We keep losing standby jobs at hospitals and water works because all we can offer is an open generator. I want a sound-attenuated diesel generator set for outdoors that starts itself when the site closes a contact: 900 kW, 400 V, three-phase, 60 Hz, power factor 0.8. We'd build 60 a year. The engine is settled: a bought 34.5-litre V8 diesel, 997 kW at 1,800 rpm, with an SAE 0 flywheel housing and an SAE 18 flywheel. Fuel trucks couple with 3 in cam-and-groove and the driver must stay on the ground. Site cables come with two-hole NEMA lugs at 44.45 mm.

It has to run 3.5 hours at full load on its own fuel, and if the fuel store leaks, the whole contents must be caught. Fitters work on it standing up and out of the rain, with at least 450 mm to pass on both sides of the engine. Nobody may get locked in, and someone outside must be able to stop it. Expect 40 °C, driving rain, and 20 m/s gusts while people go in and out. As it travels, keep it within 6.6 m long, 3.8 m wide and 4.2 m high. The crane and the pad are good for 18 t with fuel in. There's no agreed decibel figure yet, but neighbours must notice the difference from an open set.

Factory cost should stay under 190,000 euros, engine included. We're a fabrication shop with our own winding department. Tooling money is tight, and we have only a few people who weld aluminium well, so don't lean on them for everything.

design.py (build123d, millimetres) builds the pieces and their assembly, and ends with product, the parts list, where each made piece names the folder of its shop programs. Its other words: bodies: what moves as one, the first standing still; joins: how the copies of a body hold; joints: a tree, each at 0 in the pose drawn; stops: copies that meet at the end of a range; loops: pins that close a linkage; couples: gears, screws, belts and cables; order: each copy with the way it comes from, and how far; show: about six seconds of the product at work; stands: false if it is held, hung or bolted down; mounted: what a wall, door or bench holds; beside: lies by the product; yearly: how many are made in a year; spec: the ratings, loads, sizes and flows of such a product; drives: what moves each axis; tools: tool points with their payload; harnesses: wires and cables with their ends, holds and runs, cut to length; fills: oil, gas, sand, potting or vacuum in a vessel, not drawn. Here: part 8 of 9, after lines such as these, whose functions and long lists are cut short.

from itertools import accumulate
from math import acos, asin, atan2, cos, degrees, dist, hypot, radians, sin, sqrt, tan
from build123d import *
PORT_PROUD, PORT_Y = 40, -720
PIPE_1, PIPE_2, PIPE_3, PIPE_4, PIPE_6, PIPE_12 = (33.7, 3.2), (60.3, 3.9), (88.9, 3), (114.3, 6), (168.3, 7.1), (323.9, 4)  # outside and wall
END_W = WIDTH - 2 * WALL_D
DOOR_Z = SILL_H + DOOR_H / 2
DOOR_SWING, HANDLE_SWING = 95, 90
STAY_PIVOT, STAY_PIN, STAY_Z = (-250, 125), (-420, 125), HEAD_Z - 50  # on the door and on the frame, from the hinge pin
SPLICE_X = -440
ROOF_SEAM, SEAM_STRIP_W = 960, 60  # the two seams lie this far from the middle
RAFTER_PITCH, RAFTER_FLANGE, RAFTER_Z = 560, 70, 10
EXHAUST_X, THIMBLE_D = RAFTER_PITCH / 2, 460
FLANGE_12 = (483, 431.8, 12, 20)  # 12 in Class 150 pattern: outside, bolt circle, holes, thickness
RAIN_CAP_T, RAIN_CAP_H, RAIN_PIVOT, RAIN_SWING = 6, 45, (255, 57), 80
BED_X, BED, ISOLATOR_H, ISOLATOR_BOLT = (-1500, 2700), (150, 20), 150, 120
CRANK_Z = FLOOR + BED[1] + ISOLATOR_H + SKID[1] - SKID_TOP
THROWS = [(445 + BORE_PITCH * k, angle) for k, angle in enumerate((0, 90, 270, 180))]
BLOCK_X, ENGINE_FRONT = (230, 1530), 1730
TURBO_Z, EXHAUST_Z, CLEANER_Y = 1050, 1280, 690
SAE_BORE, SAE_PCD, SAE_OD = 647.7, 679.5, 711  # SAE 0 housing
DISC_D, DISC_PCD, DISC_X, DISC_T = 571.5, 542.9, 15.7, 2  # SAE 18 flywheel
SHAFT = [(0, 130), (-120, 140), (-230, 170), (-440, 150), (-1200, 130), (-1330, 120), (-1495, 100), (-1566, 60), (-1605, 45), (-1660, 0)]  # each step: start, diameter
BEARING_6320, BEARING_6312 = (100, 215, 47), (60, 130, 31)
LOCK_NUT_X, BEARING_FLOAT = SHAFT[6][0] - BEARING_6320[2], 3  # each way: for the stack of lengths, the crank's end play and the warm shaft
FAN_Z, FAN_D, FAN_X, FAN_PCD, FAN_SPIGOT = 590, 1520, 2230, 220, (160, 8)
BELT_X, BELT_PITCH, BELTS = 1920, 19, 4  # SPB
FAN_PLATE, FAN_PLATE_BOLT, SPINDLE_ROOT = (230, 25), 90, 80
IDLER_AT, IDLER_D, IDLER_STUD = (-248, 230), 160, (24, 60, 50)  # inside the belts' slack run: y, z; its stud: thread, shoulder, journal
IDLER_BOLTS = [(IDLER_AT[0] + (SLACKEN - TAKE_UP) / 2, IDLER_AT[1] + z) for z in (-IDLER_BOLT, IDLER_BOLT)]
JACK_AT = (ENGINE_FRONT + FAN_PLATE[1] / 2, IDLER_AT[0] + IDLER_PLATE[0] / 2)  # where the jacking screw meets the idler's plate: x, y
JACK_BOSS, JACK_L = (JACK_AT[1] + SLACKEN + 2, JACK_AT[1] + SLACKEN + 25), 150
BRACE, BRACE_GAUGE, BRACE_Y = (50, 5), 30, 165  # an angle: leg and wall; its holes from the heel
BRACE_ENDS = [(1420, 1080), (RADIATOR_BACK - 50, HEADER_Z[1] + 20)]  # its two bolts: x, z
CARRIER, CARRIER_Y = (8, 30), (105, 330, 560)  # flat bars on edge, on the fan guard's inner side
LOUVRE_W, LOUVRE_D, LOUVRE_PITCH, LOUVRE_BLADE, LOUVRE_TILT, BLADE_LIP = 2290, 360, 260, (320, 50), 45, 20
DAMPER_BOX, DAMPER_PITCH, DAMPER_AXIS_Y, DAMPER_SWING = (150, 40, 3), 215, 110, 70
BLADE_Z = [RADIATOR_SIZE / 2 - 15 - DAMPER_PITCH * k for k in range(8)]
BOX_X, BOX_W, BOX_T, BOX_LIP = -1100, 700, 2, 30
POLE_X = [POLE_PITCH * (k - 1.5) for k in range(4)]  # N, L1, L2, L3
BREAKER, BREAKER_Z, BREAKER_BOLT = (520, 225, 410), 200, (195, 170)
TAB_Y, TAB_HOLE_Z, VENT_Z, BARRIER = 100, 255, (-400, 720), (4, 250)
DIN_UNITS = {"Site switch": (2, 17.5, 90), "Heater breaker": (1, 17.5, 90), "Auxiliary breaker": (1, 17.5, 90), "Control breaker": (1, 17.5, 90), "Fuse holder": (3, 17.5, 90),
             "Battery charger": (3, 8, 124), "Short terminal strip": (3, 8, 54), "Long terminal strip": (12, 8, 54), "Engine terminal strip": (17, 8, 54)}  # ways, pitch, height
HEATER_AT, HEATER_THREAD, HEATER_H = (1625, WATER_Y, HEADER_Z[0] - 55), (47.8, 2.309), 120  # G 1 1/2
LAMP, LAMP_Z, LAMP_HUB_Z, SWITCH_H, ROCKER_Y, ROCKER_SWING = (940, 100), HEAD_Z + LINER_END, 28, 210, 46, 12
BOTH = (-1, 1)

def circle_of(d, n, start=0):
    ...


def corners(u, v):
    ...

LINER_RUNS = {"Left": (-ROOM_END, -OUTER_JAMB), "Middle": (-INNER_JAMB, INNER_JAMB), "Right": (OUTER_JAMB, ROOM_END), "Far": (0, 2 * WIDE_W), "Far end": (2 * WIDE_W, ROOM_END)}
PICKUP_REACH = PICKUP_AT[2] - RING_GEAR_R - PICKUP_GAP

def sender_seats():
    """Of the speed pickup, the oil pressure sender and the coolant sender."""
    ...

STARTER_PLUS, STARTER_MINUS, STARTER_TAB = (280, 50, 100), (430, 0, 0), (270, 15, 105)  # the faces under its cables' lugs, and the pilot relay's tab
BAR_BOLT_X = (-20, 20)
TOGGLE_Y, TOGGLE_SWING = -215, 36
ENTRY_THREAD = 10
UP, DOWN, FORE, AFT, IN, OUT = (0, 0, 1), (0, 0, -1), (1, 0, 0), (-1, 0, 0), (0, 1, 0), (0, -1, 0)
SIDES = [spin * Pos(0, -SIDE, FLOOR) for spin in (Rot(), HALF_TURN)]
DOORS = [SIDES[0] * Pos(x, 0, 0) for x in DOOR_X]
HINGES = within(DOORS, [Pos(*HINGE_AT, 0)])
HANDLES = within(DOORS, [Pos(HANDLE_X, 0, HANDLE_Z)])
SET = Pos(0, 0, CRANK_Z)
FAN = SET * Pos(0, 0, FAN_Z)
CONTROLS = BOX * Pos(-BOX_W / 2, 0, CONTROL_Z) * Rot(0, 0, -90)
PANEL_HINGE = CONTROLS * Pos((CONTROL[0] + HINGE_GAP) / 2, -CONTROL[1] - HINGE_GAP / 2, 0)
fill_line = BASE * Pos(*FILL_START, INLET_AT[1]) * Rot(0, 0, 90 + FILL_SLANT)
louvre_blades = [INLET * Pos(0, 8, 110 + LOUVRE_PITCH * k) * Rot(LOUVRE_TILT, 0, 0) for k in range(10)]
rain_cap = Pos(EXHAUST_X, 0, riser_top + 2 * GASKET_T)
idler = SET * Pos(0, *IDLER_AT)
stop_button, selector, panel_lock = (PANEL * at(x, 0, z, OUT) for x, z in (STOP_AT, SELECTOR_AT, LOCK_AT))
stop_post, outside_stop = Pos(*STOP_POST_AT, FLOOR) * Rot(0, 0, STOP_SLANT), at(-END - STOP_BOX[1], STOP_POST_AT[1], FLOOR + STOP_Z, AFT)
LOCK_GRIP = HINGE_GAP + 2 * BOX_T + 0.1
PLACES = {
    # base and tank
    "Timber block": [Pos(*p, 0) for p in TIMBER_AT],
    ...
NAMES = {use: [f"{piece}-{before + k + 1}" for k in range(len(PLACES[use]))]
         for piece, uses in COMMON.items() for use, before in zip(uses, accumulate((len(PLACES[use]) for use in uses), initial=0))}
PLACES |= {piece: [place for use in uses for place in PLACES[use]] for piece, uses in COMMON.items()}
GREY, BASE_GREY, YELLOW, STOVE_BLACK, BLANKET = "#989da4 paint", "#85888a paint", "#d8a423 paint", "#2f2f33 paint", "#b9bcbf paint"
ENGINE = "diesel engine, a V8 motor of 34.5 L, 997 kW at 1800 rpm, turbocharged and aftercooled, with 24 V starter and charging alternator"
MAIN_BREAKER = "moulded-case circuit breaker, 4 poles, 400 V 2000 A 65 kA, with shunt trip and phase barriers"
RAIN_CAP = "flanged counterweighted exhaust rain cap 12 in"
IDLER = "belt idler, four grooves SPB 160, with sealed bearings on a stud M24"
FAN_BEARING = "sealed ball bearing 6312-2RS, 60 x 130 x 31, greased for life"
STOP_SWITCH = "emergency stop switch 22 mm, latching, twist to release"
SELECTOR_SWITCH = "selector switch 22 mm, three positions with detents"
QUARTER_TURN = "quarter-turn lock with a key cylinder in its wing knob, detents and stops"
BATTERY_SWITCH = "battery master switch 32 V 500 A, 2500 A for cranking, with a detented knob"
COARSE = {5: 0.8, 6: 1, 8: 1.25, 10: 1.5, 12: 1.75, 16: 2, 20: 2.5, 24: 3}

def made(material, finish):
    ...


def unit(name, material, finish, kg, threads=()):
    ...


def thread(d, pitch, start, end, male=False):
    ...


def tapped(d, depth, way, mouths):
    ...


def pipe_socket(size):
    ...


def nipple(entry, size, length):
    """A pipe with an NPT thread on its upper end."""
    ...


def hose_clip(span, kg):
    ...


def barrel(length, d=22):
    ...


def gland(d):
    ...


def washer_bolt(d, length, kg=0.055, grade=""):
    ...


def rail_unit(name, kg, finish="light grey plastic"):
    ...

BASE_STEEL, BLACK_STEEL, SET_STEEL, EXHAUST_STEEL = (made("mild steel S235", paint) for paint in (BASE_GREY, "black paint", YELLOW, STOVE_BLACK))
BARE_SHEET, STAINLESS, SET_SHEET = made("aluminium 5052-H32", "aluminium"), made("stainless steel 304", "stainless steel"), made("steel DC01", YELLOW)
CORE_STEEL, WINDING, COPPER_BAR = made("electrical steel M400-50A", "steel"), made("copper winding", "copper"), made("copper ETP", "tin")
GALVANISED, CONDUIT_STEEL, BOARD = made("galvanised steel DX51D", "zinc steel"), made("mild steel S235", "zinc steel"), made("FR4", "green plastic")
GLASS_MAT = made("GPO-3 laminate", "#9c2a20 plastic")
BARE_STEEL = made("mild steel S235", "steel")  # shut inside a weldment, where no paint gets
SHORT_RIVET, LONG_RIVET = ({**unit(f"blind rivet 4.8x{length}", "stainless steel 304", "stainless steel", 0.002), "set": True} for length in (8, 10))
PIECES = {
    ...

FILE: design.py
    "Rain cap": unit(RAIN_CAP, "steel", STOVE_BLACK, 6.8),
    "Rain flap": unit(RAIN_CAP, "steel", STOVE_BLACK, 1.8),
    "Exhaust flange": EXHAUST_STEEL,
    "Silencer shell": EXHAUST_STEEL,
    "Closed dish": EXHAUST_STEEL,
    "Outlet dish": EXHAUST_STEEL,
    "Partition": BARE_STEEL,
    "Choke tube": BARE_STEEL,
    "Silencer inlet": EXHAUST_STEEL,
    "Silencer outlet": EXHAUST_STEEL,
    "Stack elbow": unit("long-radius welding elbow 12 in", "mild steel S235", STOVE_BLACK, 23),
    "Stack pipe": EXHAUST_STEEL,
    "Cradle": EXHAUST_STEEL,
    "Runner": EXHAUST_STEEL,
    "Shield boss": EXHAUST_STEEL,
    "Silencer boss": EXHAUST_STEEL,
    "Flashing": made("mild steel S235", "#66676a paint"),
    # skid and engine
    "Isolator": unit("housed spring isolator 15 kN, 25 mm deflection", "cast iron", "#26456e paint", 16, tapped(20, 40, DOWN, [(0, 0, ISOLATOR_H)])),
    "Bolt M16x30": {"bought": "ISO4017 M16x30"},
    "Bolt M20x40": {"bought": "ISO4017 M20x40"},
    "Near skid rail": BLACK_STEEL,
    "Far skid rail": BLACK_STEEL,
    "Skid tie": BLACK_STEEL,
    "Outrigger": BLACK_STEEL,
    "Mounting bolt": {"bought": "ISO4017 M20x60"},
    "Skid pad": BLACK_STEEL,
    "Engine pad": BLACK_STEEL,
    "Engine block": unit(ENGINE, "cast iron", YELLOW, 2640, tapped(12, 28, FORE, [(0, *p) for p in circle_of(SAE_PCD, 16, 11.25)])
                         + tapped(16, 32, AFT, [(ENGINE_FRONT, y, FAN_Z + z) for y, z in corners(FAN_PLATE_BOLT, FAN_PLATE_BOLT)])
                         + tapped(12, JACK_BOSS[1] - JACK_BOSS[0], IN, [(JACK_AT[0], JACK_BOSS[0], IDLER_AT[1])]) + tapped(16, 32, AFT, [(ENGINE_FRONT, *p) for p in IDLER_BOLTS])
                         + [thread(16, 1.5, seat.position, (seat * Pos(0, 0, -35)).position) for seat in sender_seats()] + [thread(*HEATER_THREAD, HEATER_AT, Vector(HEATER_AT) + (0, 0, 16))]),
    "Crankshaft": unit(ENGINE, "steel", "blackened steel", 620, tapped(16, 32, FORE, [(DISC_X, *p) for p in circle_of(DISC_PCD, 6)])),
    "Cylinder head": unit(ENGINE, "cast iron", YELLOW, 62 * len(THROWS)),
    "Connecting rod": unit(ENGINE, "steel", "steel", 13),
    "Piston": unit(ENGINE, "aluminium", "aluminium", 11),
    "Engine exhaust": unit(ENGINE, "cast iron", BLANKET, 230, tapped(20, 25, DOWN, [(EXHAUST_X + u, v, EXHAUST_Z) for u, v in circle_of(*FLANGE_12[1:3], 15)])),
    "Engine intake": unit(ENGINE, "aluminium", YELLOW, 160, [t for side in BOTH for x, z in BRACE_ENDS[:1] for t in tapped(12, 30, (0, -side, 0), [(x, side * BRACE_Y, z)])]),
    "Air cleaner": unit(ENGINE, "steel", "black paint", 25),
    "Oil filter": unit(ENGINE, "steel", "white paint", 3 * 3),
    "Fuel filter": unit(ENGINE, "steel", "white paint", 2 * 2),
    "Starter": unit(ENGINE, "steel", "black paint", 35, tapped(12, 18, AFT, [STARTER_PLUS])),
    "Governor": unit(ENGINE, "aluminium", "aluminium", 4),
    "Stud fuse": unit("stud-mounted fuse M12, 32 V 20 A", "brass", "red plastic", 0.06, [thread(12, COARSE[12], (0, 0, 0), (0, 0, -15), True)]),
    "Speed pickup": unit("magnetic speed sensor M16 x 1.5", "stainless steel 304", "stainless steel", 0.2, barrel(PICKUP_REACH, 16)),
    "Oil sender": unit("oil pressure sensor 10 bar, M16 x 1.5", "brass", "brass", 0.1, barrel(14, 16)),
    "Coolant sender": unit("coolant temperature sensor 120 C, M16 x 1.5", "brass", "brass", 0.1, barrel(30, 16)),
    "Jacket heater": unit("immersion heater G 1 1/2, 230 V 4000 W, with thermostat, thermal cut-out and cord", "stainless steel 304", "stainless steel", 1.8,
                          [thread(*HEATER_THREAD, (0, 0, 0), (0, 0, -15), True)]),
    "Drain hose": unit("oil hose 19 x 29", "rubber NBR", "black rubber", 0.8),
    "Fuel hose": unit("fuel hose 19 x 29", "rubber NBR", "black rubber", 0.5),
    "Return hose": unit("fuel return hose 19 x 29", "rubber NBR", "black rubber", 0.6),
    "Hose clip": hose_clip("20-32", 0.008),
    "Battery tray": BASE_STEEL,
    "Battery anchor": BASE_STEEL,
    "Battery": unit("lead-acid starter battery 12 V 225 Ah", "PP", "black plastic", 58),
    "Battery bar": BLACK_STEEL,
    "Battery bolt": {"bought": "ISO4017 M10x200"},
    "Plus clamp": unit("battery post clamp, plus, for 95 mm2, with red insulating boot", "brass", "red plastic", 0.17),
    "Minus clamp": unit("battery post clamp, minus, for 95 mm2, with black insulating boot", "brass", "black plastic", 0.17),
    "Battery switch": unit(BATTERY_SWITCH, "PA6-GF30", "black plastic", 0.55),
    "Battery knob": unit(BATTERY_SWITCH, "PA6", "red plastic", 0.05),
    # alternator
    "Stator core": CORE_STEEL,
    "Stator winding": WINDING,
    "Landing bar": BARE_STEEL,
    "Frame shell": SET_STEEL,
    "Diode cover": SET_SHEET,
    "Frame ring": SET_STEEL,
    "Alternator foot": SET_STEEL,
    "Foot gusset": SET_STEEL,
    "Box saddle": SET_STEEL,
    "Saddle side": SET_STEEL,
    "Adaptor": made("cast iron GJL-300", YELLOW),
    "Housing bolt": {"bought": "ISO4017 M12x40"},
    "Bolt M16x50": {"bought": "ISO4017 M16x50"},
    "Outlet band": SET_SHEET,
    "End bracket": made("cast iron", YELLOW),
    "Bearing cap": made("cast iron", YELLOW),
    "Bolt M10x30": {"bought": "ISO4017 M10x30"},
    "Grease nipple": unit("grease nipple DIN 71412 A M8", "steel", "zinc steel", 0.005, [thread(8, 1.25, (0, 0, 0), (0, 0, -5.5), True)]),
    "Inlet screen": SET_SHEET,
    "Rotor bearing inner": {"bought": "BEARING 6320"},
    "Rotor bearing outer": {"bought": "BEARING 6320"},
    "Creep ring": unit("O-ring 214 x 5", "rubber FKM", "black rubber", 0.025),
    "Bearing nut": unit("self-locking bearing nut KM 20, M100 x 2", "steel", "steel", 0.7, [thread(100, 2, (0, 0, 0), (0, 0, 18))]),
    "Rotor shaft": {**made("steel C45", "steel"), "threads": [thread(BEARING_6320[0], 2, (SHAFT[7][0], 0, 0), (LOCK_NUT_X + 2, 0, 0), True)]},
    "Hub key": unit("parallel key DIN 6885 A 32x18x100", "steel C45", "steel", 0.42),
    "Fan key": unit("parallel key DIN 6885 A 36x20x90", "steel C45", "steel", 0.47),
    "Core key": unit("parallel key DIN 6885 A 36x20x400", "steel C45", "steel", 2.2),
    "Rotor core": made("electrical steel M800-65A", "steel"),
    "Damper bar": made("copper ETP", "copper"),
    "Cage plate": made("copper ETP", "copper"),
    "Field coil": WINDING,
    "Coil wedge": made("aluminium 6061-T6", "aluminium"),
    "Wedge bolt": washer_bolt(16, 130, 0.26, " 10.9, thread-locked,"),
    "Coil support": made("structural steel S355", "steel"),
    "Rotor fan": made("aluminium A356", "aluminium"),
    "Drive hub": made("steel C45", "steel"),
    "Drive disc": made("spring steel", "steel"),
    "Clamp ring": made("structural steel S355", "steel"),
    "Bolt M20x50": {"bought": "ISO4017 M20x50"},
    "Exciter field": CORE_STEEL,
    "Exciter coil": WINDING,
    "Exciter armature": CORE_STEEL,
    "Armature winding": WINDING,
    "Rectifier hub": made("G10 laminate", "#8fa36a plastic"),
    "Diode plate": made("aluminium 6061-T6", "aluminium"),
    "Diode": unit("stud diode 70 A 1200 V, M8, cathode on the stud", "copper", "nickel", 0.02, [thread(8, 1.25, (0, 0, 0), (0, 0, -9.5), True)]),
    "Reverse diode": unit("stud diode 70 A 1200 V, M8, anode on the stud", "copper", "nickel", 0.02, [thread(8, 1.25, (0, 0, 0), (0, 0, -9.5), True)]),
    "Diode plate bolt": {"bought": "ISO4017 M8x25"},
    "Varistor": unit("metal-oxide varistor 250 V 25 kA, with strap terminals", "PBT-GF30", "blue plastic", 0.03),
    "Pilot core": CORE_STEEL,
    "Pilot winding": WINDING,
    "Magnet hub": made("steel C45", "steel"),
    "Magnet ring": made("magnet NdFeB", "nickel"),
    "Pilot cover": SET_SHEET,
    "Pilot gland": gland(16),
    "Screen grommet": unit("rubber grommet 16 x 8 for a wall of 1.5", "rubber", "black rubber", 0.002),
    # fan drive and radiator
    "Fan plate": made("structural steel S355", YELLOW),
    "Idler plate": SET_STEEL,
    "Idler bolt": washer_bolt(16, 50, 0.14),
    "Idler stud": unit(IDLER, "steel", "zinc steel", 4.4, [thread(24, COARSE[24], (ENGINE_FRONT + FAN_PLATE[1], 0, 0), (ENGINE_FRONT + 2, 0, 0), True)]),
    "Idler pulley": unit(IDLER, "cast iron", "black paint", 10),
    "Jacking screw": {"bought": "ISO4017 M12x150"},
    "Nut M12": {"bought": "ISO4032 M12"},
    "Fan spindle": made("structural steel S355", "steel"),
    "Fan bearing inner": unit(FAN_BEARING, "bearing steel 100Cr6", "steel", 0.6),
    "Fan bearing outer": unit(FAN_BEARING, "bearing steel 100Cr6", "steel", 1.15),
    "Bearing spacer": made("mild steel S235", "steel"),
    "Spindle washer": made("mild steel S235", "steel"),
    "Fan pulley": made("cast iron", "black paint"),
    "Belt": unit("wedge belt SPB 2400", "rubber CR", "black rubber", 0.45),
    "Fan": unit("engine cooling fan 1520, eight blades, 22 m3/s at 920 rpm", "aluminium", "black paint", 48),
    "Belt guard": made("steel DC01", "black paint"),
    "Guard back": made("steel DC01", "black paint"),
    "Guard pan": made("steel DC01", "black paint"),
    "Bottom tank": BLACK_STEEL,
    "Top tank": BLACK_STEEL,
    "Header cap": BLACK_STEEL,
    "Drain header cap": BLACK_STEEL,
    "Drain cock": unit("radiator drain cock M20", "brass", "brass", 0.15, [thread(20, COARSE[20], (0, 0, 0), (0, 0, -14), True)]),
    "Switch header cap": BLACK_STEEL,
    "Coolant level switch": unit("coolant level switch M16 x 1.5, 24 V 0.5 A", "brass", "brass", 0.12, barrel(28, 16)),
    "Water stub": BLACK_STEEL,
    "Filler neck": nipple(BLACK_STEEL, PIPE_2, PORT_PROUD),
    "Pressure cap": unit("radiator pressure cap 50 kPa, 2 in, on a neck with overflow spigot", "brass", "brass", 0.4, pipe_socket(PIPE_2)),
    "Core module": unit("plug-in radiator core module 1744 x 346 x 200", "copper", "#3b3532 paint", 85),
    "Core seal": unit("core module grommet 56 x 70", "rubber EPDM", "black rubber", 0.03),
    "Radiator post": BLACK_STEEL,
    "Bolt M12x20": {"bought": "ISO4017 M12x20"},
    "Radiator foot": BLACK_STEEL,
    "Brace lug": BLACK_STEEL,
    "Radiator brace": BLACK_STEEL,
    "Fan shroud": BLACK_STEEL,
    "Fan ring": BLACK_STEEL,
    "Guard flange": BLACK_STEEL,
    "Fan guard": unit("welded wire fan guard, half of 1640", "steel", "zinc steel", 15),
    "Top water pipe": SET_STEEL,
    "Pipe stay": SET_STEEL,
    "Bottom water pipe": SET_STEEL,
    "Water hose": unit("coolant hose 89 x 160", "silicone", "#2456a8 plastic", 0.5),
    "Water hose clip": hose_clip("90-110", 0.02),
    # output and control
    "Terminal box": SET_SHEET,
    "Terminal box end": SET_SHEET,
    "Lid gasket": made("rubber EPDM", "black rubber"),
    "Terminal lid": SET_SHEET,
    "Breaker cabinet": SET_SHEET,
    "Cabinet top": SET_SHEET,
    "Cabinet floor": SET_SHEET,
    "Breaker rail": SET_STEEL,
    "Cable plate": BARE_SHEET,
    "Breaker cover": SET_SHEET,
    "Breaker": unit(MAIN_BREAKER, "BMC", "#303234 plastic", 60, tapped(10, 28, OUT, [(x, -BOX_T, z) for x, z in corners(*BREAKER_BOLT)])
                    + tapped(12, 20, IN, [(x + u, -TAB_Y, side * TAB_HOLE_Z) for x in POLE_X for u in BAR_BOLT_X for side in BOTH])),
    "Breaker handle": unit(MAIN_BREAKER, "BMC", "black plastic", 0.2),
    "Bolt M10x20": {"bought": "ISO4017 M10x20"},
    "Line bar": COPPER_BAR,
    "Load bar": COPPER_BAR,
    "Earth bar": COPPER_BAR,
    "Insulator": made("cast epoxy", "#9c2a20 plastic"),
    "Insulator insert": made("brass C360", "brass"),
    "Bar bolt": {"bought": "ISO4017 M10x40"},
    "Bar tie": GLASS_MAT,
    "Bar comb": GLASS_MAT,
    "Current transformer": unit("current transformer 2000/5 A, 15 VA", "PC V0", "black plastic", 1.2),
    "Washer bolt M12x35": washer_bolt(12, 35),
    "Loom bar": SET_SHEET,
    "Grommet": unit("rubber grommet 32 x 24 for a wall of 4", "rubber", "black rubber", 0.006),
    "Control cabinet": SET_SHEET,
    "Control cabinet end": SET_SHEET,
    "Control cabinet floor": SET_SHEET,
    "Cabinet leg": BLACK_STEEL,
    "Mounting plate": GALVANISED,
    "DIN rail": unit("slotted DIN rail 35 x 7.5, 450 long, with a round hole at each end", "galvanised steel", "zinc steel", 0.15),
    "Rail rivet": SHORT_RIVET,
    "Site switch": rail_unit("residual-current isolator switch, 2 poles, 230 V 40 A 30 mA", 0.2),
    "Heater breaker": rail_unit("miniature circuit breaker 230 V 20 A", 0.12),
    "Auxiliary breaker": rail_unit("miniature circuit breaker 230 V 6 A", 0.12),
    "Battery charger": {**rail_unit("battery charger 230 V to 24 V 10 A", 0.9, "aluminium"), "material": "aluminium"},
    "Control breaker": rail_unit("miniature circuit breaker 24 V DC 10 A", 0.12),
    "Fuse holder": rail_unit("fuse holder with three fuses 10x38, 500 V 6 A", 0.2),
    "Short terminal strip": rail_unit("terminal strip, 3 ways of 6 mm2", 0.06, "grey plastic"),
    "Long terminal strip": rail_unit("terminal strip, 12 ways of 6 mm2", 0.19, "grey plastic"),
    "Engine terminal strip": rail_unit("terminal strip, 17 ways of 6 mm2", 0.27, "grey plastic"),
    "Standoff": {"bought": "STANDOFF M4x12"},
    "Regulator board": BOARD,
    "Relay board": BOARD,
    "Board screw": {"bought": "ISO7045 M4x8"},
    "Earth stud": {"bought": "STUD M6x16"},
    "Earth nut": {"bought": "ISO4032 M6"},
    "Site inlet": unit("panel inlet connector M32, 3 pins, 230 V 32 A", "PA6 V0", "blue plastic", 0.08, barrel(ENTRY_THREAD, 32)),
    "Remote inlet": unit("panel connector M16, 2 pins, 24 V 4 A", "brass", "nickel", 0.02, barrel(ENTRY_THREAD, 16)),
    "Cable gland": gland(20),
    "Lamp gland": gland(16),
    "Loom gland": gland(25),
    "Control nut": unit("hexagon weld nut with flange ISO 21670 M8", "cold-heading steel C10C", YELLOW, 0.012, tapped(8, 10, UP, [(0, 0, 0)])),
    "Control door": made("steel DC01", "#303234 paint"),
    "Door bar": made("steel DC01", "#303234 paint"),
    "Cabinet hinge leaf": unit("continuous hinge 580 x 2", "stainless steel 304", "stainless steel", 0.45),
    "Panel hinge leaf": unit("continuous hinge 580 x 2", "stainless steel 304", "stainless steel", 0.35),
    "Cabinet hinge rivet": LONG_RIVET,
    "Panel seal": unit("self-adhesive EPDM sponge seal 15 x 11", "foam", "black rubber", 0.07),
    "Controller": unit("generator set controller 24 V 6 W with display and panel clips", "PC V0", "#1c1d1f plastic", 0.9),
    "Meter": unit("panel meter 96 with panel clips", "PC V0", "white plastic", 0.25),
    "Stop collar": unit(STOP_SWITCH, "PA6", "yellow plastic", 0.02, barrel(20)),
    "Stop button": unit(STOP_SWITCH, "PA6", "red plastic", 0.02),
    "Selector collar": unit(SELECTOR_SWITCH, "zinc", "chrome", 0.03, barrel(20)),
    "Selector knob": unit(SELECTOR_SWITCH, "PA6", "black plastic", 0.01),
    "Contact block": unit("contact block for a 22 mm device, 24 V 6 A", "PA6 V0", "grey plastic", 0.04, [thread(22, 1.5, (0, 0, 0), (0, 0, 24))]),
    "Lock collar": unit(QUARTER_TURN, "zinc", "chrome", 0.03, barrel(12)),
    "Lock knob": unit(QUARTER_TURN, "zinc", "black paint", 0.04, tapped(6, 14, UP, [(0, 0, -LOCK_GRIP - 2.8)])),
    "Lock nut": unit("panel nut M22 x 1.5", "steel", "zinc steel", 0.01, [thread(22, 1.5, (0, 0, 0), (0, 0, 5))]),
    "Lock cam": unit("flat cam 45 for a quarter-turn lock", "steel", "zinc steel", 0.02),
}


def every(*pieces):
    return [name for piece in pieces for name in NAMES.get(piece) or [f"{piece}-{k + 1}" for k in range(len(PLACES[piece]))]]


def share(k, of, *pieces):
    """The copies that belong to the kth of several like units."""
    return [name for piece in pieces for n in [len(PLACES[piece]) // of] for name in every(piece)[k * n:(k + 1) * n]]


def place_of(name):
    piece, _, number = name.rpartition("-")
    return PLACES[piece][int(number) - 1]


def heading(place, way=UP):
    """A way of that place, in the product's frame."""
    return tuple(round(v, 8) + 0.0 for v in (place * Pos(*way)).position - place.position)


def joined(how, firsts, seconds):
    """Shares the first copies evenly among the second ones."""
    return [[name, seconds[k * len(seconds) // len(firsts)], how] for k, name in enumerate(firsts)]


def welds(piece, *hosts):
    return joined("weld", every(piece), every(*hosts))


def glued(piece, *hosts):
    return joined("glue", every(piece), every(*hosts))


def welds_to_all(pieces, hosts):
    return [[a, b, "weld"] for a in every(*pieces) for b in every(*hosts)]


def riveted(rivets, *layers):
    """Blind rivets, upset over two sheets; each layer's sheets share them evenly."""
    return [join for sheets in layers for join in joined("stake", rivets, sheets)]


def rafter_over(rivet):
    return min(every("Rafter"), key=lambda rafter: abs(place_of(rafter).position.X - place_of(rivet).position.X))


def panels_behind(run, liner):
    """The wall panels that have a lip under a side liner."""
    place, (x0, x1) = place_of(liner), LINER_RUNS[run]
    low, high = sorted((place * Pos(x, 0, 0)).position.X for x in (0, x1 - x0))
    return [panel for panel in every(*SIDE_PANELS, "Latch jamb", "Hinge jamb") for p in [place_of(panel).position] if p.Y * place.position.Y > 0 and low < p.X < high]


SIDE_PANELS = "Left corner panel", "Narrow panel", "Switch panel", "Narrow drain panel", "Wide drain panel", "Wide panel", "Right corner panel"
CEILING_LINERS = every("Exhaust ceiling liner", "Ceiling liner", "Hatch ceiling liner")
ROOF_SHEETS = every("Roof sheet", "Exhaust roof sheet", "Hatch roof sheet")
LINER_ROWS = [  # each row of rivets: their number, the liner, and the panel behind it
    (3, "Middle liner-1", "Wide drain panel-1"), (3, "Middle liner-1", "Hinge jamb-1"), (3, "Left liner-1", "Latch jamb-1"), (3, "Left liner-1", "Left corner panel-1"),
    (3, "Middle liner-1", "Wide drain panel-1"), (3, "Middle liner-1", "Latch jamb-2"), (3, "Right liner-1", "Hinge jamb-2"), (3, "Right liner-1", "Right corner panel-1"),
    (3, "Far liner-2", "Wide panel-4"), (3, "Far liner-2", "Wide panel-3"), (3, "Far end liner-2", "Wide panel-2"), (3, "Far end liner-2", "Left corner panel-2"),
    (3, "Far liner-1", "Wide panel-5"), (3, "Far liner-1", "Wide panel-6"), (3, "Far end liner-1", "Wide panel-7"), (3, "Far end liner-1", "Right corner panel-2"),
    *((n, *pair) for n, liner, panel in ((2, "Header liner", "Door header"), (6, "Inlet side liner", "Inlet side panel"), (6, "Outlet side liner", "Outlet side panel"),
                                         (4, "Outlet sill liner", "Outlet sill panel"), (4, "Outlet head liner", "Outlet head panel")) for pair in zip(every(liner), every(panel)))]
JOINS = [
    # base and tank: MIG fillets, continuous round tank, basin and decks
    *welds_to_all(["Inlet end channel", "Outlet end channel", "Bulkhead", "Floor beam", "Basin floor"], ["Near channel", "Far channel"]),
    *welds("Lifting lug", "Near channel", "Far channel"), *welds("Earth pad", "Outlet end channel", "Rear deck"), *welds("Floor conduit", "Rear deck"),
    *joined("weld", ["Inlet end channel-1", "Floor beam-1"], every("Stop conduit")), ["Stop conduit-1", "Stop box-1", "clamp"],
    *welds_to_all(["Inlet pad", "Drain boss"], ["Near channel"]), *welds_to_all(["Inlet neck"], ["Inlet pad", "Near tank end"]),
    *joined("weld", every("Bulkhead")[1:3], ["Basin floor-1"]),
    *[[bearer, host, "weld"] for bearer in every("Basin bearer") for host in (*every("Bulkhead")[1:3], "Basin floor-1")],
    *joined("weld", every("Bulkhead")[:2] + every("Floor beam")[:2], ["Rear deck-1"]),
    *joined("weld", every("Bulkhead")[1:3] + every("Floor beam")[2:], ["Tank deck-1"]),
    *joined("weld", every("Bulkhead")[2:], ["Front deck-1"]),
    *welds_to_all(["Mounting rail"], ["Rear deck", "Tank deck", "Front deck"]),
    *welds_to_all(["Tank foot", "Near tank end", "Far tank end", "Tank baffle", "Tank lid"], ["Tank trough"]),
    *welds_to_all(["Near tank end", "Far tank end", "Tank baffle"], ["Tank lid"]),
    *welds_to_all(["Tank riser", "Relief riser", "Fill tower"], ["Tank lid", "Tank deck"]), *welds_to_all(["Fill pipe"], ["Near tank end", "Fill elbow"]),
    *welds_to_all(["Rear deck", "Tank deck", "Front deck"], ["Near channel", "Far channel"]),
    *welds_to_all(["Basin vent nipple", "Leak switch nipple", "Battery tray", "Battery anchor"], ["Tank deck"]),
    *[[channel, timber, "rests"] for channel in every("Near channel", "Far channel") for timber in every("Timber block")],
    ["Dust cap-1", "Fill adaptor-1", "clamp"],
    # door frames, louvre, damper and the roof's framing: TIG, stitched on the inside
    *welds("Door header", "Latch jamb"), *welds("Door header", "Hinge jamb"), *welds("Door sill", "Latch jamb"), *welds("Door sill", "Hinge jamb"),
    *joined("weld", every("Side stop")[::2], every("Latch jamb")), *joined("weld", every("Side stop")[1::2], every("Hinge jamb")),
    *joined("weld", every("Cross stop")[::2], every("Door sill")), *joined("weld", every("Cross stop")[1::2], every("Door header")),
    *joined("weld", every("Frame stay bracket"), every("Cross stop")[1::2]), *welds("Door stay bracket", "Door leaf"), *welds("Latch post", "Door leaf"),
    *welds("Drain outlet", "Wide drain panel", "Narrow drain panel"),
    *welds_to_all(["Louvre sill", "Louvre head", "Louvre blade", "Eliminator"], ["Louvre side"]),
    *welds_to_all(["Damper rail"], ["Damper side"]), ["Damper stop-1", "Damper rail-1", "weld"],
    *joined("press", every("Damper pin"), every("Damper blade")), *joined("press", every("Damper bush"), every("Damper side") * len(BLADE_Z)),
    *welds("Short fascia", "Long fascia"), *welds("Splice strap", "Short fascia"), *welds("Splice strap", "Long fascia"),
    *[[member, fascia, "weld"] for member in every("Gable", "Rafter") for x in [place_of(member).position.X]
      for fascia in ("Short fascia-1" if x < SPLICE_X else "Long fascia-1", "Short fascia-2" if x > -SPLICE_X else "Long fascia-2")],
    *[[ROOF_SHEETS[1 + round(place_of(rafter).position.X / (2 * ROOF_SEAM))], rafter, "weld"] for rafter in every("Rafter")],
    # the roof's skin and all that passes through it: TIG, continuous on the outside, hose-tested
    *joined("weld", every("Gable"), ROOF_SHEETS[::2]), *joined("weld", ROOF_SHEETS[:2] + ROOF_SHEETS[1:], every("Seam strip")), *welds("Hatch collar", "Hatch roof sheet"),
    *joined("weld", every("Roof sheet", "Hatch roof sheet", "Roof thimble", "Curb half"), ["Exhaust roof sheet-1"]), [*every("Curb half"), "weld"],
    *welds("Roof bearer", "Exhaust roof sheet", "Roof sheet"), *welds("Roof lug", "Gable"), ["Hatch cap-1", "Hatch collar-1", "clamp"],
    # liners, hinges, drip strips and rails
    *riveted(every("Liner rivet"), *zip(*(sheets for n, *sheets in LINER_ROWS for _ in range(n)))),
    *riveted(every("Ceiling rivet"), CEILING_LINERS, [rafter_over(rivet) for rivet in every("Ceiling rivet")]),
    *riveted(every("Door rivet"), every("Door leaf"), every("Door liner")), *riveted(every("Drip rivet"), every("Drip strip"), every("Door header")),
    *riveted(every("Door hinge rivet"), every("Door hinge leaf"), every("Door leaf")), *riveted(every("Frame hinge rivet"), every("Frame hinge leaf"), every("Hinge jamb")),
    *riveted(every("Cabinet hinge rivet"), every("Cabinet hinge leaf", "Panel hinge leaf"), every("Control cabinet", "Control door")),
    *riveted(every("Rail rivet"), every("DIN rail") * 2, every("Mounting plate")),
    # each liner lies in an unbroken bead of MS-polymer adhesive on every lip and rafter, 610 apart at most; the rivets keep it from peeling
    *[[liner, panel, "glue"] for run in LINER_RUNS for liner in every(f"{run} liner") for panel in panels_behind(run, liner)],
    *[join for kind in ("Inlet side", "Outlet side", "Outlet sill", "Outlet head") for join in glued(f"{kind} liner", f"{kind} panel")], *glued("Header liner", "Door header"),
    *joined("glue", ["Far end liner-1", "Left liner-1", "Right liner-1", "Far end liner-2"], every("Inlet side liner", "Outlet side liner")),
    *[[liner, rafter, "glue"] for liner in CEILING_LINERS for rafter in every("Rafter") if abs(place_of(liner).position.X - place_of(rafter).position.X) < 1.5 * RAFTER_PITCH],
    # wool and seals: contact adhesive
    *joined("glue", every("Corner wool")[::2], every("Left corner panel")), *joined("glue", every("Corner wool")[1::2], every("Right corner panel")),
    *glued("Narrow wool", "Narrow panel", "Switch panel", "Inlet side panel"), *glued("Jamb wool", "Latch jamb", "Hinge jamb"),
    *[join for kind in ("Narrow drain", "Wide drain", "Wide", "Outlet side", "Outlet sill", "Outlet head") for join in glued(f"{kind} wool", f"{kind} panel")],
    *glued("Header wool", "Door header"), *glued("Door wool", "Door leaf"), *glued("Blade wool", "Louvre blade"),
    *joined("glue", every("Roof wool", "Hatch roof wool"), [f"Rafter-{k}" for k in (2, 3, 4, 5, 6, 8, 9, 10, 11)]),
    ["Exhaust roof wool-1", "Exhaust ceiling liner-1", "rests"],  # laid in dry, for the heat
    *glued("Vent boot", "Exhaust roof sheet"), *glued("Relief boot", "Exhaust roof sheet"), *glued("Foot sealant", "Near channel"),
    *joined("press", every("Vent boot", "Relief boot"), every("Vent pipe", "Relief pipe")), *joined("press", every("Conduit bush"), every("Floor conduit", "Stop conduit")),
    *glued("Side stop", "Door seal"), *glued("Damper side", "Radiator gasket"),
    # exhaust and silencer
    *joined("clamp", every("Exhaust bellows", "Riser jacket"), ["Exhaust riser-1"]), ["Bellows jacket-1", "Exhaust bellows-1", "clamp"],
    *welds_to_all(["Riser flange", "Storm collar"], ["Exhaust riser"]), *welds("Exhaust flange", "Silencer inlet", "Stack pipe"),
    *welds_to_all(["Closed dish", "Outlet dish", "Partition", "Silencer inlet", "Cradle", "Shield boss", "Silencer boss"], ["Silencer shell"]),
    *welds("Choke tube", "Partition"), *welds("Silencer outlet", "Outlet dish"),
    *welds_to_all(["Stack elbow"], ["Silencer outlet", "Stack pipe"]), *welds_to_all(["Cradle"], ["Runner"]),
    # skid and hoses
    *welds_to_all(["Skid tie"], ["Near skid rail", "Far skid rail"]), *welds("Outrigger", "Near skid rail"),
    *joined("weld", every("Skid pad", "Engine pad")[::2] + every("Skid pad", "Engine pad")[1::2], every("Near skid rail", "Far skid rail")),
    *joined("clamp", every("Hose clip", "Water hose clip"), every("Drain hose", "Fuel hose", "Return hose", "Water hose")),
    *joined("press", every("Drain hose", "Fuel hose", "Return hose") + every("Water hose")[:2], ["Engine block-1"]),
    *joined("press", every("Drain hose", "Fuel hose", "Return hose") + every("Water hose")[2:], every("Drain outlet", "Dip tube", "Water stub")),

    *joined("press", every("Water hose"), every("Top water pipe", "Bottom water pipe", "Bottom water pipe", "Top water pipe")),
    # alternator; glue is the impregnating resin
    *welds_to_all(["Landing bar"], ["Stator core", "Frame shell"]), *welds_to_all(["Frame ring", "Foot gusset", "Box saddle"], ["Frame shell"]),
    *welds("Foot gusset", "Alternator foot"), *welds_to_all(["Saddle side"], ["Box saddle"]),
    *glued("Stator winding", "Stator core"), *glued("Field coil", "Rotor core"), *glued("Exciter coil", "Exciter field"), *glued("Armature winding", "Exciter armature"),
    *glued("Coil support", "Rotor core"), *glued("Pilot winding", "Pilot core"),
    *glued("Magnet ring", "Magnet hub"),  # toughened epoxy, cured at 80 C after the rotor's bake: the hub grows with heat, and the ring doesn't
    *joined("press", every("Rotor core", "Rotor fan", "Drive hub", "Exciter armature", "Rectifier hub", "Rotor bearing inner", "Magnet hub"), ["Rotor shaft-1"]),
    *joined("press", every("Rotor bearing outer", "End bracket"), every("Creep ring")),
    ["Exciter field-1", "End bracket-1", "press"], ["Pilot core-1", "Bearing cap-1", "press"],
    *[[bar, plate, "solder"] for bar in every("Damper bar") for plate in every("Cage plate")],  # silver-brazed by torch
    # fan drive and radiator
    *welds("Fan spindle", "Fan plate"), *joined("press", every("Fan bearing outer"), ["Fan pulley-1"]),
    *welds("Header cap", "Bottom tank", "Top tank"), *welds("Drain header cap", "Bottom tank"), *welds_to_all(["Switch header cap", "Brace lug"], ["Top tank"]),
    *welds("Water stub", "Bottom tank", "Top tank"), *welds("Filler neck", "Top tank"), *welds("Pipe stay", "Top water pipe"), *welds("Radiator foot", "Bottom tank"),
    *welds("Fan ring", "Fan shroud"), *welds("Guard flange", "Fan ring"), *welds("Guard back", "Belt guard"),
    # cabinets
    *joined("overmould", sorted(every("Insulator") * 2), every("Insulator insert")),
    *welds_to_all(["Terminal box end", "Control nut"], ["Terminal box"]), *welds_to_all(["Terminal box", "Cabinet top", "Cabinet floor", "Breaker rail"], ["Breaker cabinet"]),
    *welds_to_all(["Control cabinet end", "Control cabinet floor"], ["Control cabinet"]), *welds("Door bar", "Control door"), *welds("Loom bar", "Terminal box"),
    *joined("press", every("Standoff", "Earth stud")[:-1], ["Mounting plate-1"]), ["Earth stud-3", "Control door-1", "press"],
    *[[name, f"DIN rail-{1 + (place_of(name).position.Z < CONTROLS.position.Z)}", "snap"] for name in every(*DIN_UNITS)],
    *joined("clamp", every("Plus clamp", "Minus clamp"), every("Battery") * 2),
    *joined("clamp", every("Switch conduit", "Switch conduit", "Lamp conduit", "Lamp conduit", "Riser conduit"), every("Light switch", "Lamp", "Lamp") + ["Light switch-1"]),
    *joined("snap", every("Controller", "Meter"), ["Control door-1"]), *glued("Panel seal", "Control cabinet"),
]

# ---------------------------------------------------------------- what moves
BODIES = {
    "frame": [],
    "rotor": every("Crankshaft", "Rotor shaft", "Hub key", "Fan key", "Core key", "Rotor core", "Damper bar", "Cage plate", "Field coil", "Coil wedge", "Wedge bolt", "Coil support",
                   "Rotor fan", "Drive hub", "Drive disc", "Clamp ring", "Hub bolt", "Disc bolt", "Rotor bearing inner", "Bearing nut", "Magnet hub", "Magnet ring",
                   "Exciter armature", "Armature winding", "Rectifier hub", "Diode plate", "Diode", "Reverse diode", "Diode plate bolt", "Varistor"),
    "fan": every("Fan pulley", "Fan bearing outer", "Fan", "Fan bolt"),
    "idler": every("Idler pulley"),
    "rain flap": every("Rain flap"),
    "breaker handle": every("Breaker handle"),
    "battery switch": every("Battery knob"),
    "control door": every("Control door", "Door bar", "Panel hinge leaf", "Controller", "Meter", "Selector collar", "Contact block", "Lock collar",
                          "Lock nut") + share(1, 2, "Cabinet hinge rivet") + ["Stop collar-1", "Earth stud-3", "Earth nut-3"],
    "control lock": every("Lock knob", "Lock cam", "Lock screw"),
    "stop button": ["Stop button-1"],
    "outside stop": ["Stop button-2"],
    "selector": every("Selector knob"),
}


def hinge(name, on, place, way, **words):
    return {"name": name, "type": "hinge", "on": on, "moves": name, "at": place.position, "axis": heading(place, way), **words}


JOINTS = [
    hinge("rotor", "frame", SET, AFT),  # anticlockwise, seen from the flywheel
    hinge("fan", "frame", FAN * Pos(BELT_X, 0, 0), AFT),
    hinge("idler", "frame", idler * Pos(BELT_X, 0, 0), AFT),
    hinge("rain flap", "frame", rain_cap * Pos(0, *RAIN_PIVOT), AFT, range=[0, RAIN_SWING], holds_by="load"),
    hinge("breaker handle", "frame", place_of("Breaker handle-1"), AFT, range=[0, TOGGLE_SWING], holds_by=["Breaker-1", "Breaker handle-1"]),
    hinge("battery switch", "frame", place_of("Battery knob-1"), UP, range=[0, 90], holds_by=["Battery switch-1", "Battery knob-1"]),
    hinge("control door", "frame", PANEL_HINGE, UP, range=[0, 180], after={"control lock": 90}, holds_by="hand"),
    hinge("control lock", "control door", panel_lock, UP, range=[0, 90], holds_by=["Lock collar-1", "Lock knob-1"]),
    hinge("selector", "control door", selector, DOWN, range=[-45, 45], holds_by=["Selector collar-1", "Selector knob-1"]),
    {**hinge("stop button", "control door", stop_button, DOWN, range=[0, 6], holds_by=["Stop collar-1", "Stop button-1"]), "type": "slide"},
    {**hinge("outside stop", "frame", outside_stop, DOWN, range=[0, 6], holds_by=["Stop collar-2", "Stop button-2"]), "type": "slide"},
]
STOPS, LOOPS = [], []
for k, pin in enumerate(HINGES):
    door, handle, release, stay, n = f"door {k + 1}", f"handle {k + 1}", f"release {k + 1}", f"stay {k + 1}", k + 1
    BODIES[door] = share(k, len(DOORS), "Door leaf", "Door wool", "Door liner", "Door rivet", "Door hinge leaf", "Door hinge rivet", "Handle rose", "Rose screw",
                         "Latch post", "Latch cover", "Latch cover screw", "Door stay bracket", "Stay pivot")
    BODIES[handle], BODIES[release] = [f"Door handle-{n}"], share(k, len(DOORS), "Latch spindle", "Latch tongue", "Inside lever", "Lever screw")
    BODIES[stay], BODIES[f"light {n}"] = [f"Stay arm-{n}"], [f"Light rocker-{n}"]
    JOINTS += [hinge(door, "frame", pin * Pos(0, 0, DOOR_Z), UP, range=[0, DOOR_SWING], after={handle: HANDLE_SWING}, holds_by="hand"),
               hinge(handle, door, HANDLES[k], OUT, range=[0, HANDLE_SWING], holds_by=[f"Handle rose-{n}", f"Door handle-{n}"]),
               hinge(release, handle, HANDLES[k], OUT, range=[0, HANDLE_SWING], holds_by=[f"Door handle-{n}", f"Latch spindle-{n}"]),
               hinge(stay, door, place_of(f"Stay arm-{n}"), UP),
               hinge(f"light {n}", "frame", place_of(f"Light rocker-{n}"), AFT, range=[0, ROCKER_SWING], holds_by=[f"Light switch-{n}", f"Light rocker-{n}"])]
    LOOPS.append({"between": [stay, "frame"], "type": "slot", "at": (pin * Pos(*STAY_PIN, STAY_Z)).position, "axis": UP, "along": heading(pin, AFT)})
    STOPS.append({"joint": door, "at": DOOR_SWING, "between": [every("Stay pin")[k], f"Stay arm-{n}"]})
for k, (big_end, wrist) in enumerate(zip(PLACES["Connecting rod"], PLACES["Piston"])):
    rod, piston = f"rod {k + 1}", f"piston {k + 1}"
    BODIES[rod], BODIES[piston] = [f"Connecting rod-{k + 1}"], [f"Piston-{k + 1}"]
    JOINTS += [hinge(rod, "rotor", big_end, FORE), {**hinge(piston, "frame", wrist, UP), "type": "slide"}]
    LOOPS.append({"between": [rod, piston], "at": wrist.position, "axis": FORE})
BLADES = [f"damper blade {k + 1}" for k in range(len(BLADE_Z))]
for k, blade in enumerate(BLADES):
    BODIES[blade] = share(k, len(BLADES), "Damper blade", "Damper pin")
    JOINTS.append(hinge(blade, "frame", PLACES["Damper blade"][k], AFT, range=[0, DAMPER_SWING], holds_by="load"))


# ---------------------------------------------------------------- order of assembly
def named(what):
    """Copies from a piece's name, a copy's name, a group's, or a list of these."""
    return [name for item in ([what] if isinstance(what, str) else what) for name in (every(item) if item in PLACES else [item])]


def put(what, way=UP, travel=7000):
    return [{"put": named(what), "from": way, "travel": travel}]


def singly(what, way=UP):
    return [step for name in named(what) for step in put(name, way)]


def led(what, *moves):
    """Along straight moves (way, length), from its place outward."""
    return [{"put": named(what), "path": [Vector(way) * length for way, length in moves]}]


def fit(what, way=UP, clear=None, then=()):
    """Each copy along its own axis; in a tight place only far enough to be clear, and on by further moves."""
    ways = {}
    for name in named(what):
        place = place_of(name)
        ways.setdefault((heading(place, way), tuple(then(place.position) if callable(then) else then)), []).append(name)
    return [step for (own, moves), names in ways.items() for step in (led(names, (own, clear), *moves) if clear else put(names, own))]


def in_place(what, how):
    return [{"put": [name], "in_place": how} for name in named(what)]


def group(name, *steps):
    return [{"group": name, "steps": sum(steps, [])}]


LIFT, STANDOFFS = [(UP, 4000)], [f"bar support {k + 1}" for k in range(len(POLE_X))]
(FRAME_EARTH, SKID_EARTH, DECK_EARTH), LUG_BOLTS, NEUTRAL_BOLT, LEG_BOLT = every("Earth bolt"), every("Lug bolt"), every("Terminal bolt")[1], every("Leg bolt")[0]
SIDE_FOOT_BOLTS, END_FOOT_BOLTS, SIDE_SEAM_SCREWS, END_SEAM_SCREWS = (
    [name for name in every(piece) if (abs(place_of(name).position.Y) < END_W / 2) == in_end] for piece in ("Foot bolt", "Seam screw") for in_end in (False, True))


def sideways(p):
    return [(IN if p.Y > 0 else OUT, 1500)]


def to_walkway(p):
    return [(IN if p.Y > 0 else OUT, 1150 - round(abs(p.Y))), *LIFT]


def radially(p):
    return [(tuple(Vector(0, p.Y, p.Z - CRANK_Z).normalized()), 420 - round(hypot(p.Y, p.Z - CRANK_Z))), *sideways(p)]


def door_unit(k):
    """A welded frame with its door hung in it."""
    def own(*pieces):
        return share(k, len(DOORS), *pieces)

    inward, outward, left, right = (heading(DOORS[k], way) for way in (IN, OUT, AFT, FORE))
    return group(
        f"door unit {k + 1}",
        put(own("Door sill")), put(own("Latch jamb"), left), put(own("Door header")), put(own("Hinge jamb"), right),
        put(own("Side stop"), inward), put(own("Cross stop"), inward), put(own("Frame stay bracket"), inward),
        put(own("Door seal"), outward),
        group(f"leaf {k + 1}",
              put(own("Door leaf")), put(own("Door stay bracket", "Latch post"), inward),
              put(own("Door hinge leaf", "Frame hinge leaf"), right), fit(own("Door hinge rivet")),
              put(own("Door wool"), inward), put(own("Door liner"), inward), fit(own("Door rivet"))),
        put(f"@leaf {k + 1}", outward), fit(own("Frame hinge rivet")), led(own("Keeper"), (left, 35), (inward, 500)), fit(own("Keeper bolt")),
        led(own("Latch tongue"), (right, 70), (inward, 500)), put(own("Handle rose", "Door handle", "Latch spindle"), outward), fit(own("Rose screw")),
        put(own("Latch cover"), inward), fit(own("Latch cover screw")), put(own("Inside lever"), inward), fit(own("Lever screw")),
        put(own("Stay arm"), inward), fit(own("Stay pivot", "Stay pin")), put(own("Drip strip"), outward), fit(own("Drip rivet")))


def side_wall(k):
    inward, outward = heading(SIDES[k], IN), heading(SIDES[k], OUT)
    panels = [name for name in every(*SIDE_PANELS, "Door sill") if heading(place_of(name), IN) == inward]
    panels.sort(key=lambda name: place_of(name).position.X)
    slabs = [name for name in every("Corner wool", "Narrow wool", "Narrow drain wool", "Wide drain wool", "Wide wool", "Jamb wool", "Header wool") if heading(place_of(name), IN) == inward]
    fittings = put("Drain outlet", outward) + led("Switch spacer", (AFT, 60), (inward, 500))
    screws, bolts = ([name for name in names if place_of(name).position.Y * outward[1] > 0] for names in (SIDE_SEAM_SCREWS, every("Rail screw")))
    return group(f"side wall {k + 1}", singly([name.replace("Door sill-", "@door unit ") for name in panels], outward), fittings if k == 0 else [],
                 fit(screws, clear=65, then=[(inward, 500)]), put(("Near top rail", "Far top rail")[k]), fit(bolts, clear=40, then=[(inward, 500)]), put(slabs, inward))


ORDER = sum([
    put("Timber block"),
    group("inlet end", put("Near tank end"), put("Fill pipe", IN)),
    group("tank", put("Tank trough"), put("Tank foot", DOWN), put("Tank baffle"), led("@inlet end", (OUT, 8), (heading(fill_line, AFT), 1500)), put(["Fill elbow", "Far tank end"]),
          put("Tank lid"), put(["Tank riser", "Relief riser", "Fill tower"])),
    group("base", put("Far channel"), put("Bulkhead", OUT), put("Basin bearer", OUT), put("Basin floor", OUT), put(["Inlet end channel", "Outlet end channel"], OUT), put("Near channel", OUT),
          fit("Lifting lug", OUT), put("@tank"), put("Floor beam"), singly(["Rear deck", "Tank deck", "Front deck"]), fit("Inlet neck"), fit(["Inlet pad", "Drain boss", "Earth pad"]),
          put(["Mounting rail", "Basin vent nipple", "Leak switch nipple", "Battery tray", "Battery anchor"]),
          fit("Stop conduit", heading(Rot(0, -6, 0), AFT)), fit("Conduit bush-2", clear=40, then=[(DOWN, 1000)]), put("Floor conduit", DOWN)),
    put("@base"),
    fit("Inlet gasket"), fit("Fill adaptor"), fit("Adaptor bolt"), fit(["Dust cap", "Drain plug-1", "Overfill valve"]),
    # walls
    door_unit(0), door_unit(1), side_wall(0), side_wall(1), put("@side wall 1"), put("@side wall 2"), fit(SIDE_FOOT_BOLTS, clear=25, then=sideways),
    put(["Fill cap", "Level gauge", "Relief coupling", "Dip tube", "Leak switch", "Vent coupling", "Conduit bush-1", "Lamp gland-3", "Gland plate", "Isolator"]),
    put(["Gland plate screw", "Isolator bolt", DECK_EARTH]),
    group("louvre", put("Louvre side-1"), put(["Louvre sill", "Louvre blade"], IN), put("Louvre side-2", IN),
          fit("Blade wool", DOWN, 50, [(heading(louvre_blades[0], IN), 1000)]), put("Eliminator"), put("Louvre head")),
    group("damper", put("Damper side-1"), put("Damper rail", FORE), put("Damper side-2", FORE), put("Damper stop", FORE), fit("Damper bush", clear=30, then=[(FORE, 500)]),
          singly(every("Damper blade")[::-1], FORE), fit("Damper pin", DOWN)),
    put("Inlet side panel"), put("@louvre"), put("Outlet side panel"), put("Outlet sill panel", FORE),
    fit(END_FOOT_BOLTS[-3:], clear=20, then=[(AFT, 100), *LIFT]), fit("Outlet sill wool", IN, 80, LIFT),
    put("@damper", FORE), put("Outlet head panel", FORE),
    fit(END_SEAM_SCREWS, clear=65, then=lambda p: [(AFT if p.X > 0 else FORE, 500), *LIFT]),
    fit(END_FOOT_BOLTS[:-3], clear=20, then=lambda p: [(FORE if p.X < 0 and abs(p.Y) > LOUVRE_W / 2 else AFT, 500), *LIFT]),
    in_place("Foot sealant", "poured"), fit([*every("Narrow wool")[-2:], "Outlet side wool", "Outlet head wool"], IN, 80, LIFT),
    fit(["Inlet side liner", "Outlet side liner", "Outlet sill liner", "Outlet head liner"], IN, 100, LIFT),
    fit(["Right liner", "Middle liner", "Header liner"], IN, 100, LIFT), fit(["Left liner", "Far liner", "Far end liner"], IN, 6, LIFT), fit("Liner rivet", clear=100, then=LIFT),
    group("lighting", put("Lamp-1"), singly(["Lamp conduit", "Lamp-2"], FORE), led("Switch conduit", (AFT, 30), (IN, 200)),
          *(put(share(k, len(DOORS), "Light switch", "Light rocker"), DOWN) for k in range(len(DOORS))), put("Riser conduit", DOWN)),
    led("@lighting", (UP, 30), (IN, 200), *LIFT), fit("Lamp screw", clear=100, then=LIFT),
    fit(["Switch bolt", "Outlet plug"]), put("Stop box"), put(["Stop collar-2", "Stop button-2"], AFT),
    fit("Radiator gasket", IN, 100, LIFT), put("End rail"),
    # alternator
    group("stator", put("Stator core"), fit("Landing bar", IN), put("Frame shell", AFT), put("Frame ring-1", AFT), put("Frame ring-2", FORE), fit("Foot gusset", IN),
          put("Alternator foot", DOWN), put("Box saddle"), put("Saddle side"), in_place("Stator winding", "wound")),
    group("armature", put("Exciter armature"), in_place("Armature winding", "wound")),
    group("rectifier", put("Rectifier hub"), put("Diode plate", AFT), put("Varistor", AFT), fit(["Diode plate bolt", "Diode", "Reverse diode"])),
    group("poles", put("Rotor core"), put("Damper bar", AFT), put("Cage plate-1", AFT), put("Cage plate-2", FORE), in_place("Field coil", "wound"),
          put("Coil support", AFT), put(every("Coil wedge")[::2], AFT), put(every("Coil wedge")[1::2], FORE), fit("Wedge bolt")),
    group("wound rotor", put("Rotor shaft"), put("Core key"), put("@poles", AFT), put("@rectifier", AFT), put("@armature", AFT),
          put("Fan key"), put("Rotor fan", FORE), put("Hub key"), singly(["Drive hub", "Drive disc", "Clamp ring"], FORE), fit("Hub bolt")),
    group("exciter", put("Exciter field"), in_place("Exciter coil", "wound"), put("End bracket", AFT), in_place("Creep ring", "opened")),
    group("pilot stator", put("Pilot core"), in_place("Pilot winding", "wound"), put("Bearing cap", FORE), fit(["Pilot gland", "Grease nipple"])),
    group("pilot rotor", put("Magnet hub"), put("Magnet ring", AFT)), group("screen", put("Inlet screen"), put("Screen grommet", AFT)),
    group("alternator", put("@stator"), put("@wound rotor", FORE), put("Adaptor", FORE), put("@exciter", AFT), fit("Frame bolt"),
          put(["Rotor bearing inner", "Rotor bearing outer"], AFT), singly(["Bearing nut", "@screen", "@pilot stator"], AFT), fit(["Cap bolt", "Inlet screen bolt"]),
          singly(["@pilot rotor", "Pilot cover"], AFT), put("Diode cover", IN), fit(["Pilot cover screw", "Diode cover screw"])),
    # fan drive and radiator
    group("fan drive", put("Fan plate"), put("Fan spindle", FORE), put(["Fan bearing inner-1", "Fan bearing outer-1"], FORE), singly(["Bearing spacer", "Fan pulley"], FORE),
          put(["Fan bearing inner-2", "Fan bearing outer-2"], FORE), singly(["Spindle washer", "Spindle bolt"], FORE)),
    group("top header", put("Top tank"), fit(["Header cap-2", "Switch header cap"], IN), put(["Water stub-2", "Brace lug"], AFT), put("Filler neck"), fit(every("Core seal")[5:])),
    *(group(f"hood {n}", put(f"Belt guard-{n}"), put(f"Guard back-{n}", AFT)) for n in (1, 2)),
    group("top pipe", put("Top water pipe"), put("Pipe stay", IN)),
    group("cowl", put("Fan shroud"), put("Fan ring", AFT), put("Guard flange", AFT)),
    group("radiator", put("Bottom tank"), fit(["Header cap-1", "Drain header cap"], IN), put("Water stub-1", AFT), put("Radiator foot", DOWN), fit(every("Core seal")[:5]),
          put("Core module"), put("@top header"), fit("Radiator post", IN), fit(["Post bolt", "Drain cock", "Coolant level switch"]), put("@cowl", AFT), fit("Shroud screw"), put("Pressure cap")),
    # output and control
    *(group(name, put(share(k, len(POLE_X), "Insulator insert")), in_place(f"Insulator-{k + 1}", "poured")) for k, name in enumerate(STANDOFFS)),
    group("output box", put("Breaker cabinet"), put("Cabinet top"), put("Cabinet floor", DOWN), singly(["Breaker rail", "Terminal box", "Loom bar", "Terminal box end"], IN), fit("Control nut", clear=60, then=LIFT),
          put("Cable plate", OUT), fit("Cable plate screw", clear=30, then=sideways),
          led([*(f"@{name}" for name in STANDOFFS), "Current transformer"], (IN, 50), *LIFT), fit("Insulator bolt"), fit("Transformer screw", clear=190, then=[(IN, 50), *LIFT]),
          put("Bar comb", OUT), fit("Comb screw"), put(["Breaker", "Breaker handle"], OUT), put("Earth bar", OUT),
          fit(["Breaker bolt", "Earth bar bolt"]), put(["Line bar", "Load bar"], OUT), put("Bar tie"), fit(["Terminal bolt", "Bar bolt", "Sensing screw"])),
    group("panel", put("Control door"), put("Earth stud-3", AFT), put(["Door bar", "Earth nut-3"], FORE),
          put(["Controller", "Meter"], AFT), put(["Stop collar-1", "Stop button-1"], AFT), put(["Selector collar", "Selector knob"], AFT),
          put(["Lock collar", "Lock knob"], AFT), put(["Contact block", "Lock nut"], FORE), singly(["Lock cam", "Lock screw"], FORE),
          put(["Cabinet hinge leaf", "Panel hinge leaf"], OUT), fit(share(1, 2, "Cabinet hinge rivet"))),
    group("gear plate", put("Mounting plate"), put(every("Standoff", "Earth stud")[:-1], FORE), put(["DIN rail", "Regulator board", "Relay board"], AFT),
          fit(every("Rail rivet", "Board screw", "Earth nut")[:-1]), singly(sorted(every(*DIN_UNITS), key=lambda name: place_of(name).position.Y), IN)),
    group("control box", put("Control cabinet"), put("Control cabinet floor", DOWN), put("Control cabinet end"), put("@gear plate", AFT), put("Panel seal", AFT),
          fit(["Plate screw", "Site inlet", "Remote inlet", "Cable gland", *every("Lamp gland")[:2], "Loom gland"])),
    # the set on its skid
    group("set", put("Far skid rail"), put("Skid tie", OUT), put("Near skid rail", OUT), fit(["Skid pad", "Engine pad"], clear=40, then=sideways), put("Outrigger", OUT),
          put("Guard pan"), put(["Battery switch", "Battery knob"]), put("Battery switch screw"),
          put([piece for piece, entry in PIECES.items() if entry.get("bought") == ENGINE]), led("@alternator", (AFT, 600), *LIFT),
          fit("Housing bolt", clear=60, then=radially), fit("Disc bolt", clear=100, then=radially), fit("Mounting bolt", clear=65, then=sideways),
          fit("Outlet band", IN), fit("Band screw", clear=30, then=sideways),
          fit(["Speed pickup", "Oil sender", "Coolant sender", "Stud fuse", FRAME_EARTH], clear=85, then=sideways), fit("Jacket heater"), fit(SKID_EARTH, clear=30, then=[(DOWN, 500)]),
          put("Idler plate", OUT), fit("Idler bolt"), put(["Idler stud", "Idler pulley"], FORE),
          led("Jacking nut", (UP, 60), (FORE, 500)), fit("Jacking screw", clear=85, then=[(UP, 60), (FORE, 500)]),
          put("@fan drive", FORE), fit("Fan plate bolt", clear=60, then=sideways), in_place("Belt", "wound"), put("Fan", FORE), fit("Fan bolt"),
          put("Water hose-2", FORE), put("Bottom water pipe", FORE), put("Water hose-3", FORE),
          put("Water hose-1"), put("@top pipe"), put("Water hose-4", FORE),
          put("@radiator", FORE), fit("Radiator bolt", clear=40, then=sideways),
          *(led(half, (AFT, CARRIER[1] + 2), (way, 60), (UP, 30), (way, 80), (UP, 110), (way, 1500)) for half, way in zip(every("Fan guard"), (IN, OUT))),
          fit("Fan guard bolt", clear=25, then=sideways),
          fit("Radiator brace", IN), fit("Brace bolt"), in_place("Water hose clip", "opened"),
          led("@hood 2", (UP, 170), (IN, 1500)), put("@hood 1", OUT), put("Belt guard bolt"), fit("Hood screw"),
          put("@output box"), fit(share(1, 2, "Cabinet bolt"), clear=30, then=lambda p: [(AFT if p.X > BOX_X else FORE, 40), *LIFT]),
          fit("Lug bolt"), fit("Lug nut", clear=30, then=[(IN, 60), *LIFT]),
          fit(share(0, 2, "Cabinet bolt"), clear=30, then=sideways), put("@control box", AFT), fit("Control bolt"),
          put(["Cabinet leg", "Grommet"], AFT), fit("Leg bolt", clear=100, then=[(AFT, 500)]),
          led("@panel", (OUT, 25), (AFT, 500)), fit(share(0, 2, "Cabinet hinge rivet")), singly(["Lid gasket", "Terminal lid"]), put("Breaker cover", OUT), fit("Cover screw"),
          put("Exhaust gasket-1"), put("Exhaust bellows"), put("Bellows bolt"), put("Bellows jacket")),
    put("Battery"), put("Battery bar"), put("Battery bolt"),
    led("@set", (UP, 30), (AFT, 150), *LIFT), fit("Skid bolt", clear=50, then=to_walkway), in_place(["Drain hose", "Fuel hose", "Return hose"], "threaded"), in_place("Hose clip", "opened"),
    fit(["Plus clamp", "Minus clamp"], clear=40, then=to_walkway),
    # roof
    group("roof", put("Short fascia-1"), put("Long fascia-1"), put(["Rafter", "Gable"], IN), singly(["Short fascia-2", "Long fascia-2"], IN), fit(["Splice strap", "Roof lug"], OUT),
          singly([*ROOF_SHEETS, "Seam strip", "Hatch collar", "Roof thimble", "Curb half"]), put("Roof bearer"),
          group("exhaust bay", put("Exhaust ceiling liner"), put("Exhaust roof wool")), put(["Roof wool", "Hatch roof wool"], DOWN),
          put(["Ceiling liner", "Hatch ceiling liner"], DOWN), put("@exhaust bay", DOWN), fit("Ceiling rivet")),
    put("@roof"), put(["Roof bolt", "Gable screw"]), singly(["Vent pipe", "Vent boot", "Vent cap", "Relief pipe", "Relief boot", "Emergency vent", "Hatch cap"]),
    group("riser", put("Exhaust riser"), put("Riser flange"), singly(["Storm collar", "Riser jacket"], DOWN)), put("@riser"),
    singly(every("Exhaust gasket")[1:]), put(["Rain cap", "Rain flap"]), put("Rain cap bolt"),
    # shipped loose
    group("first partition", put("Partition-1"), fit(share(0, 2, "Choke tube"))), group("second partition", put("Partition-2"), fit(share(1, 2, "Choke tube"))),
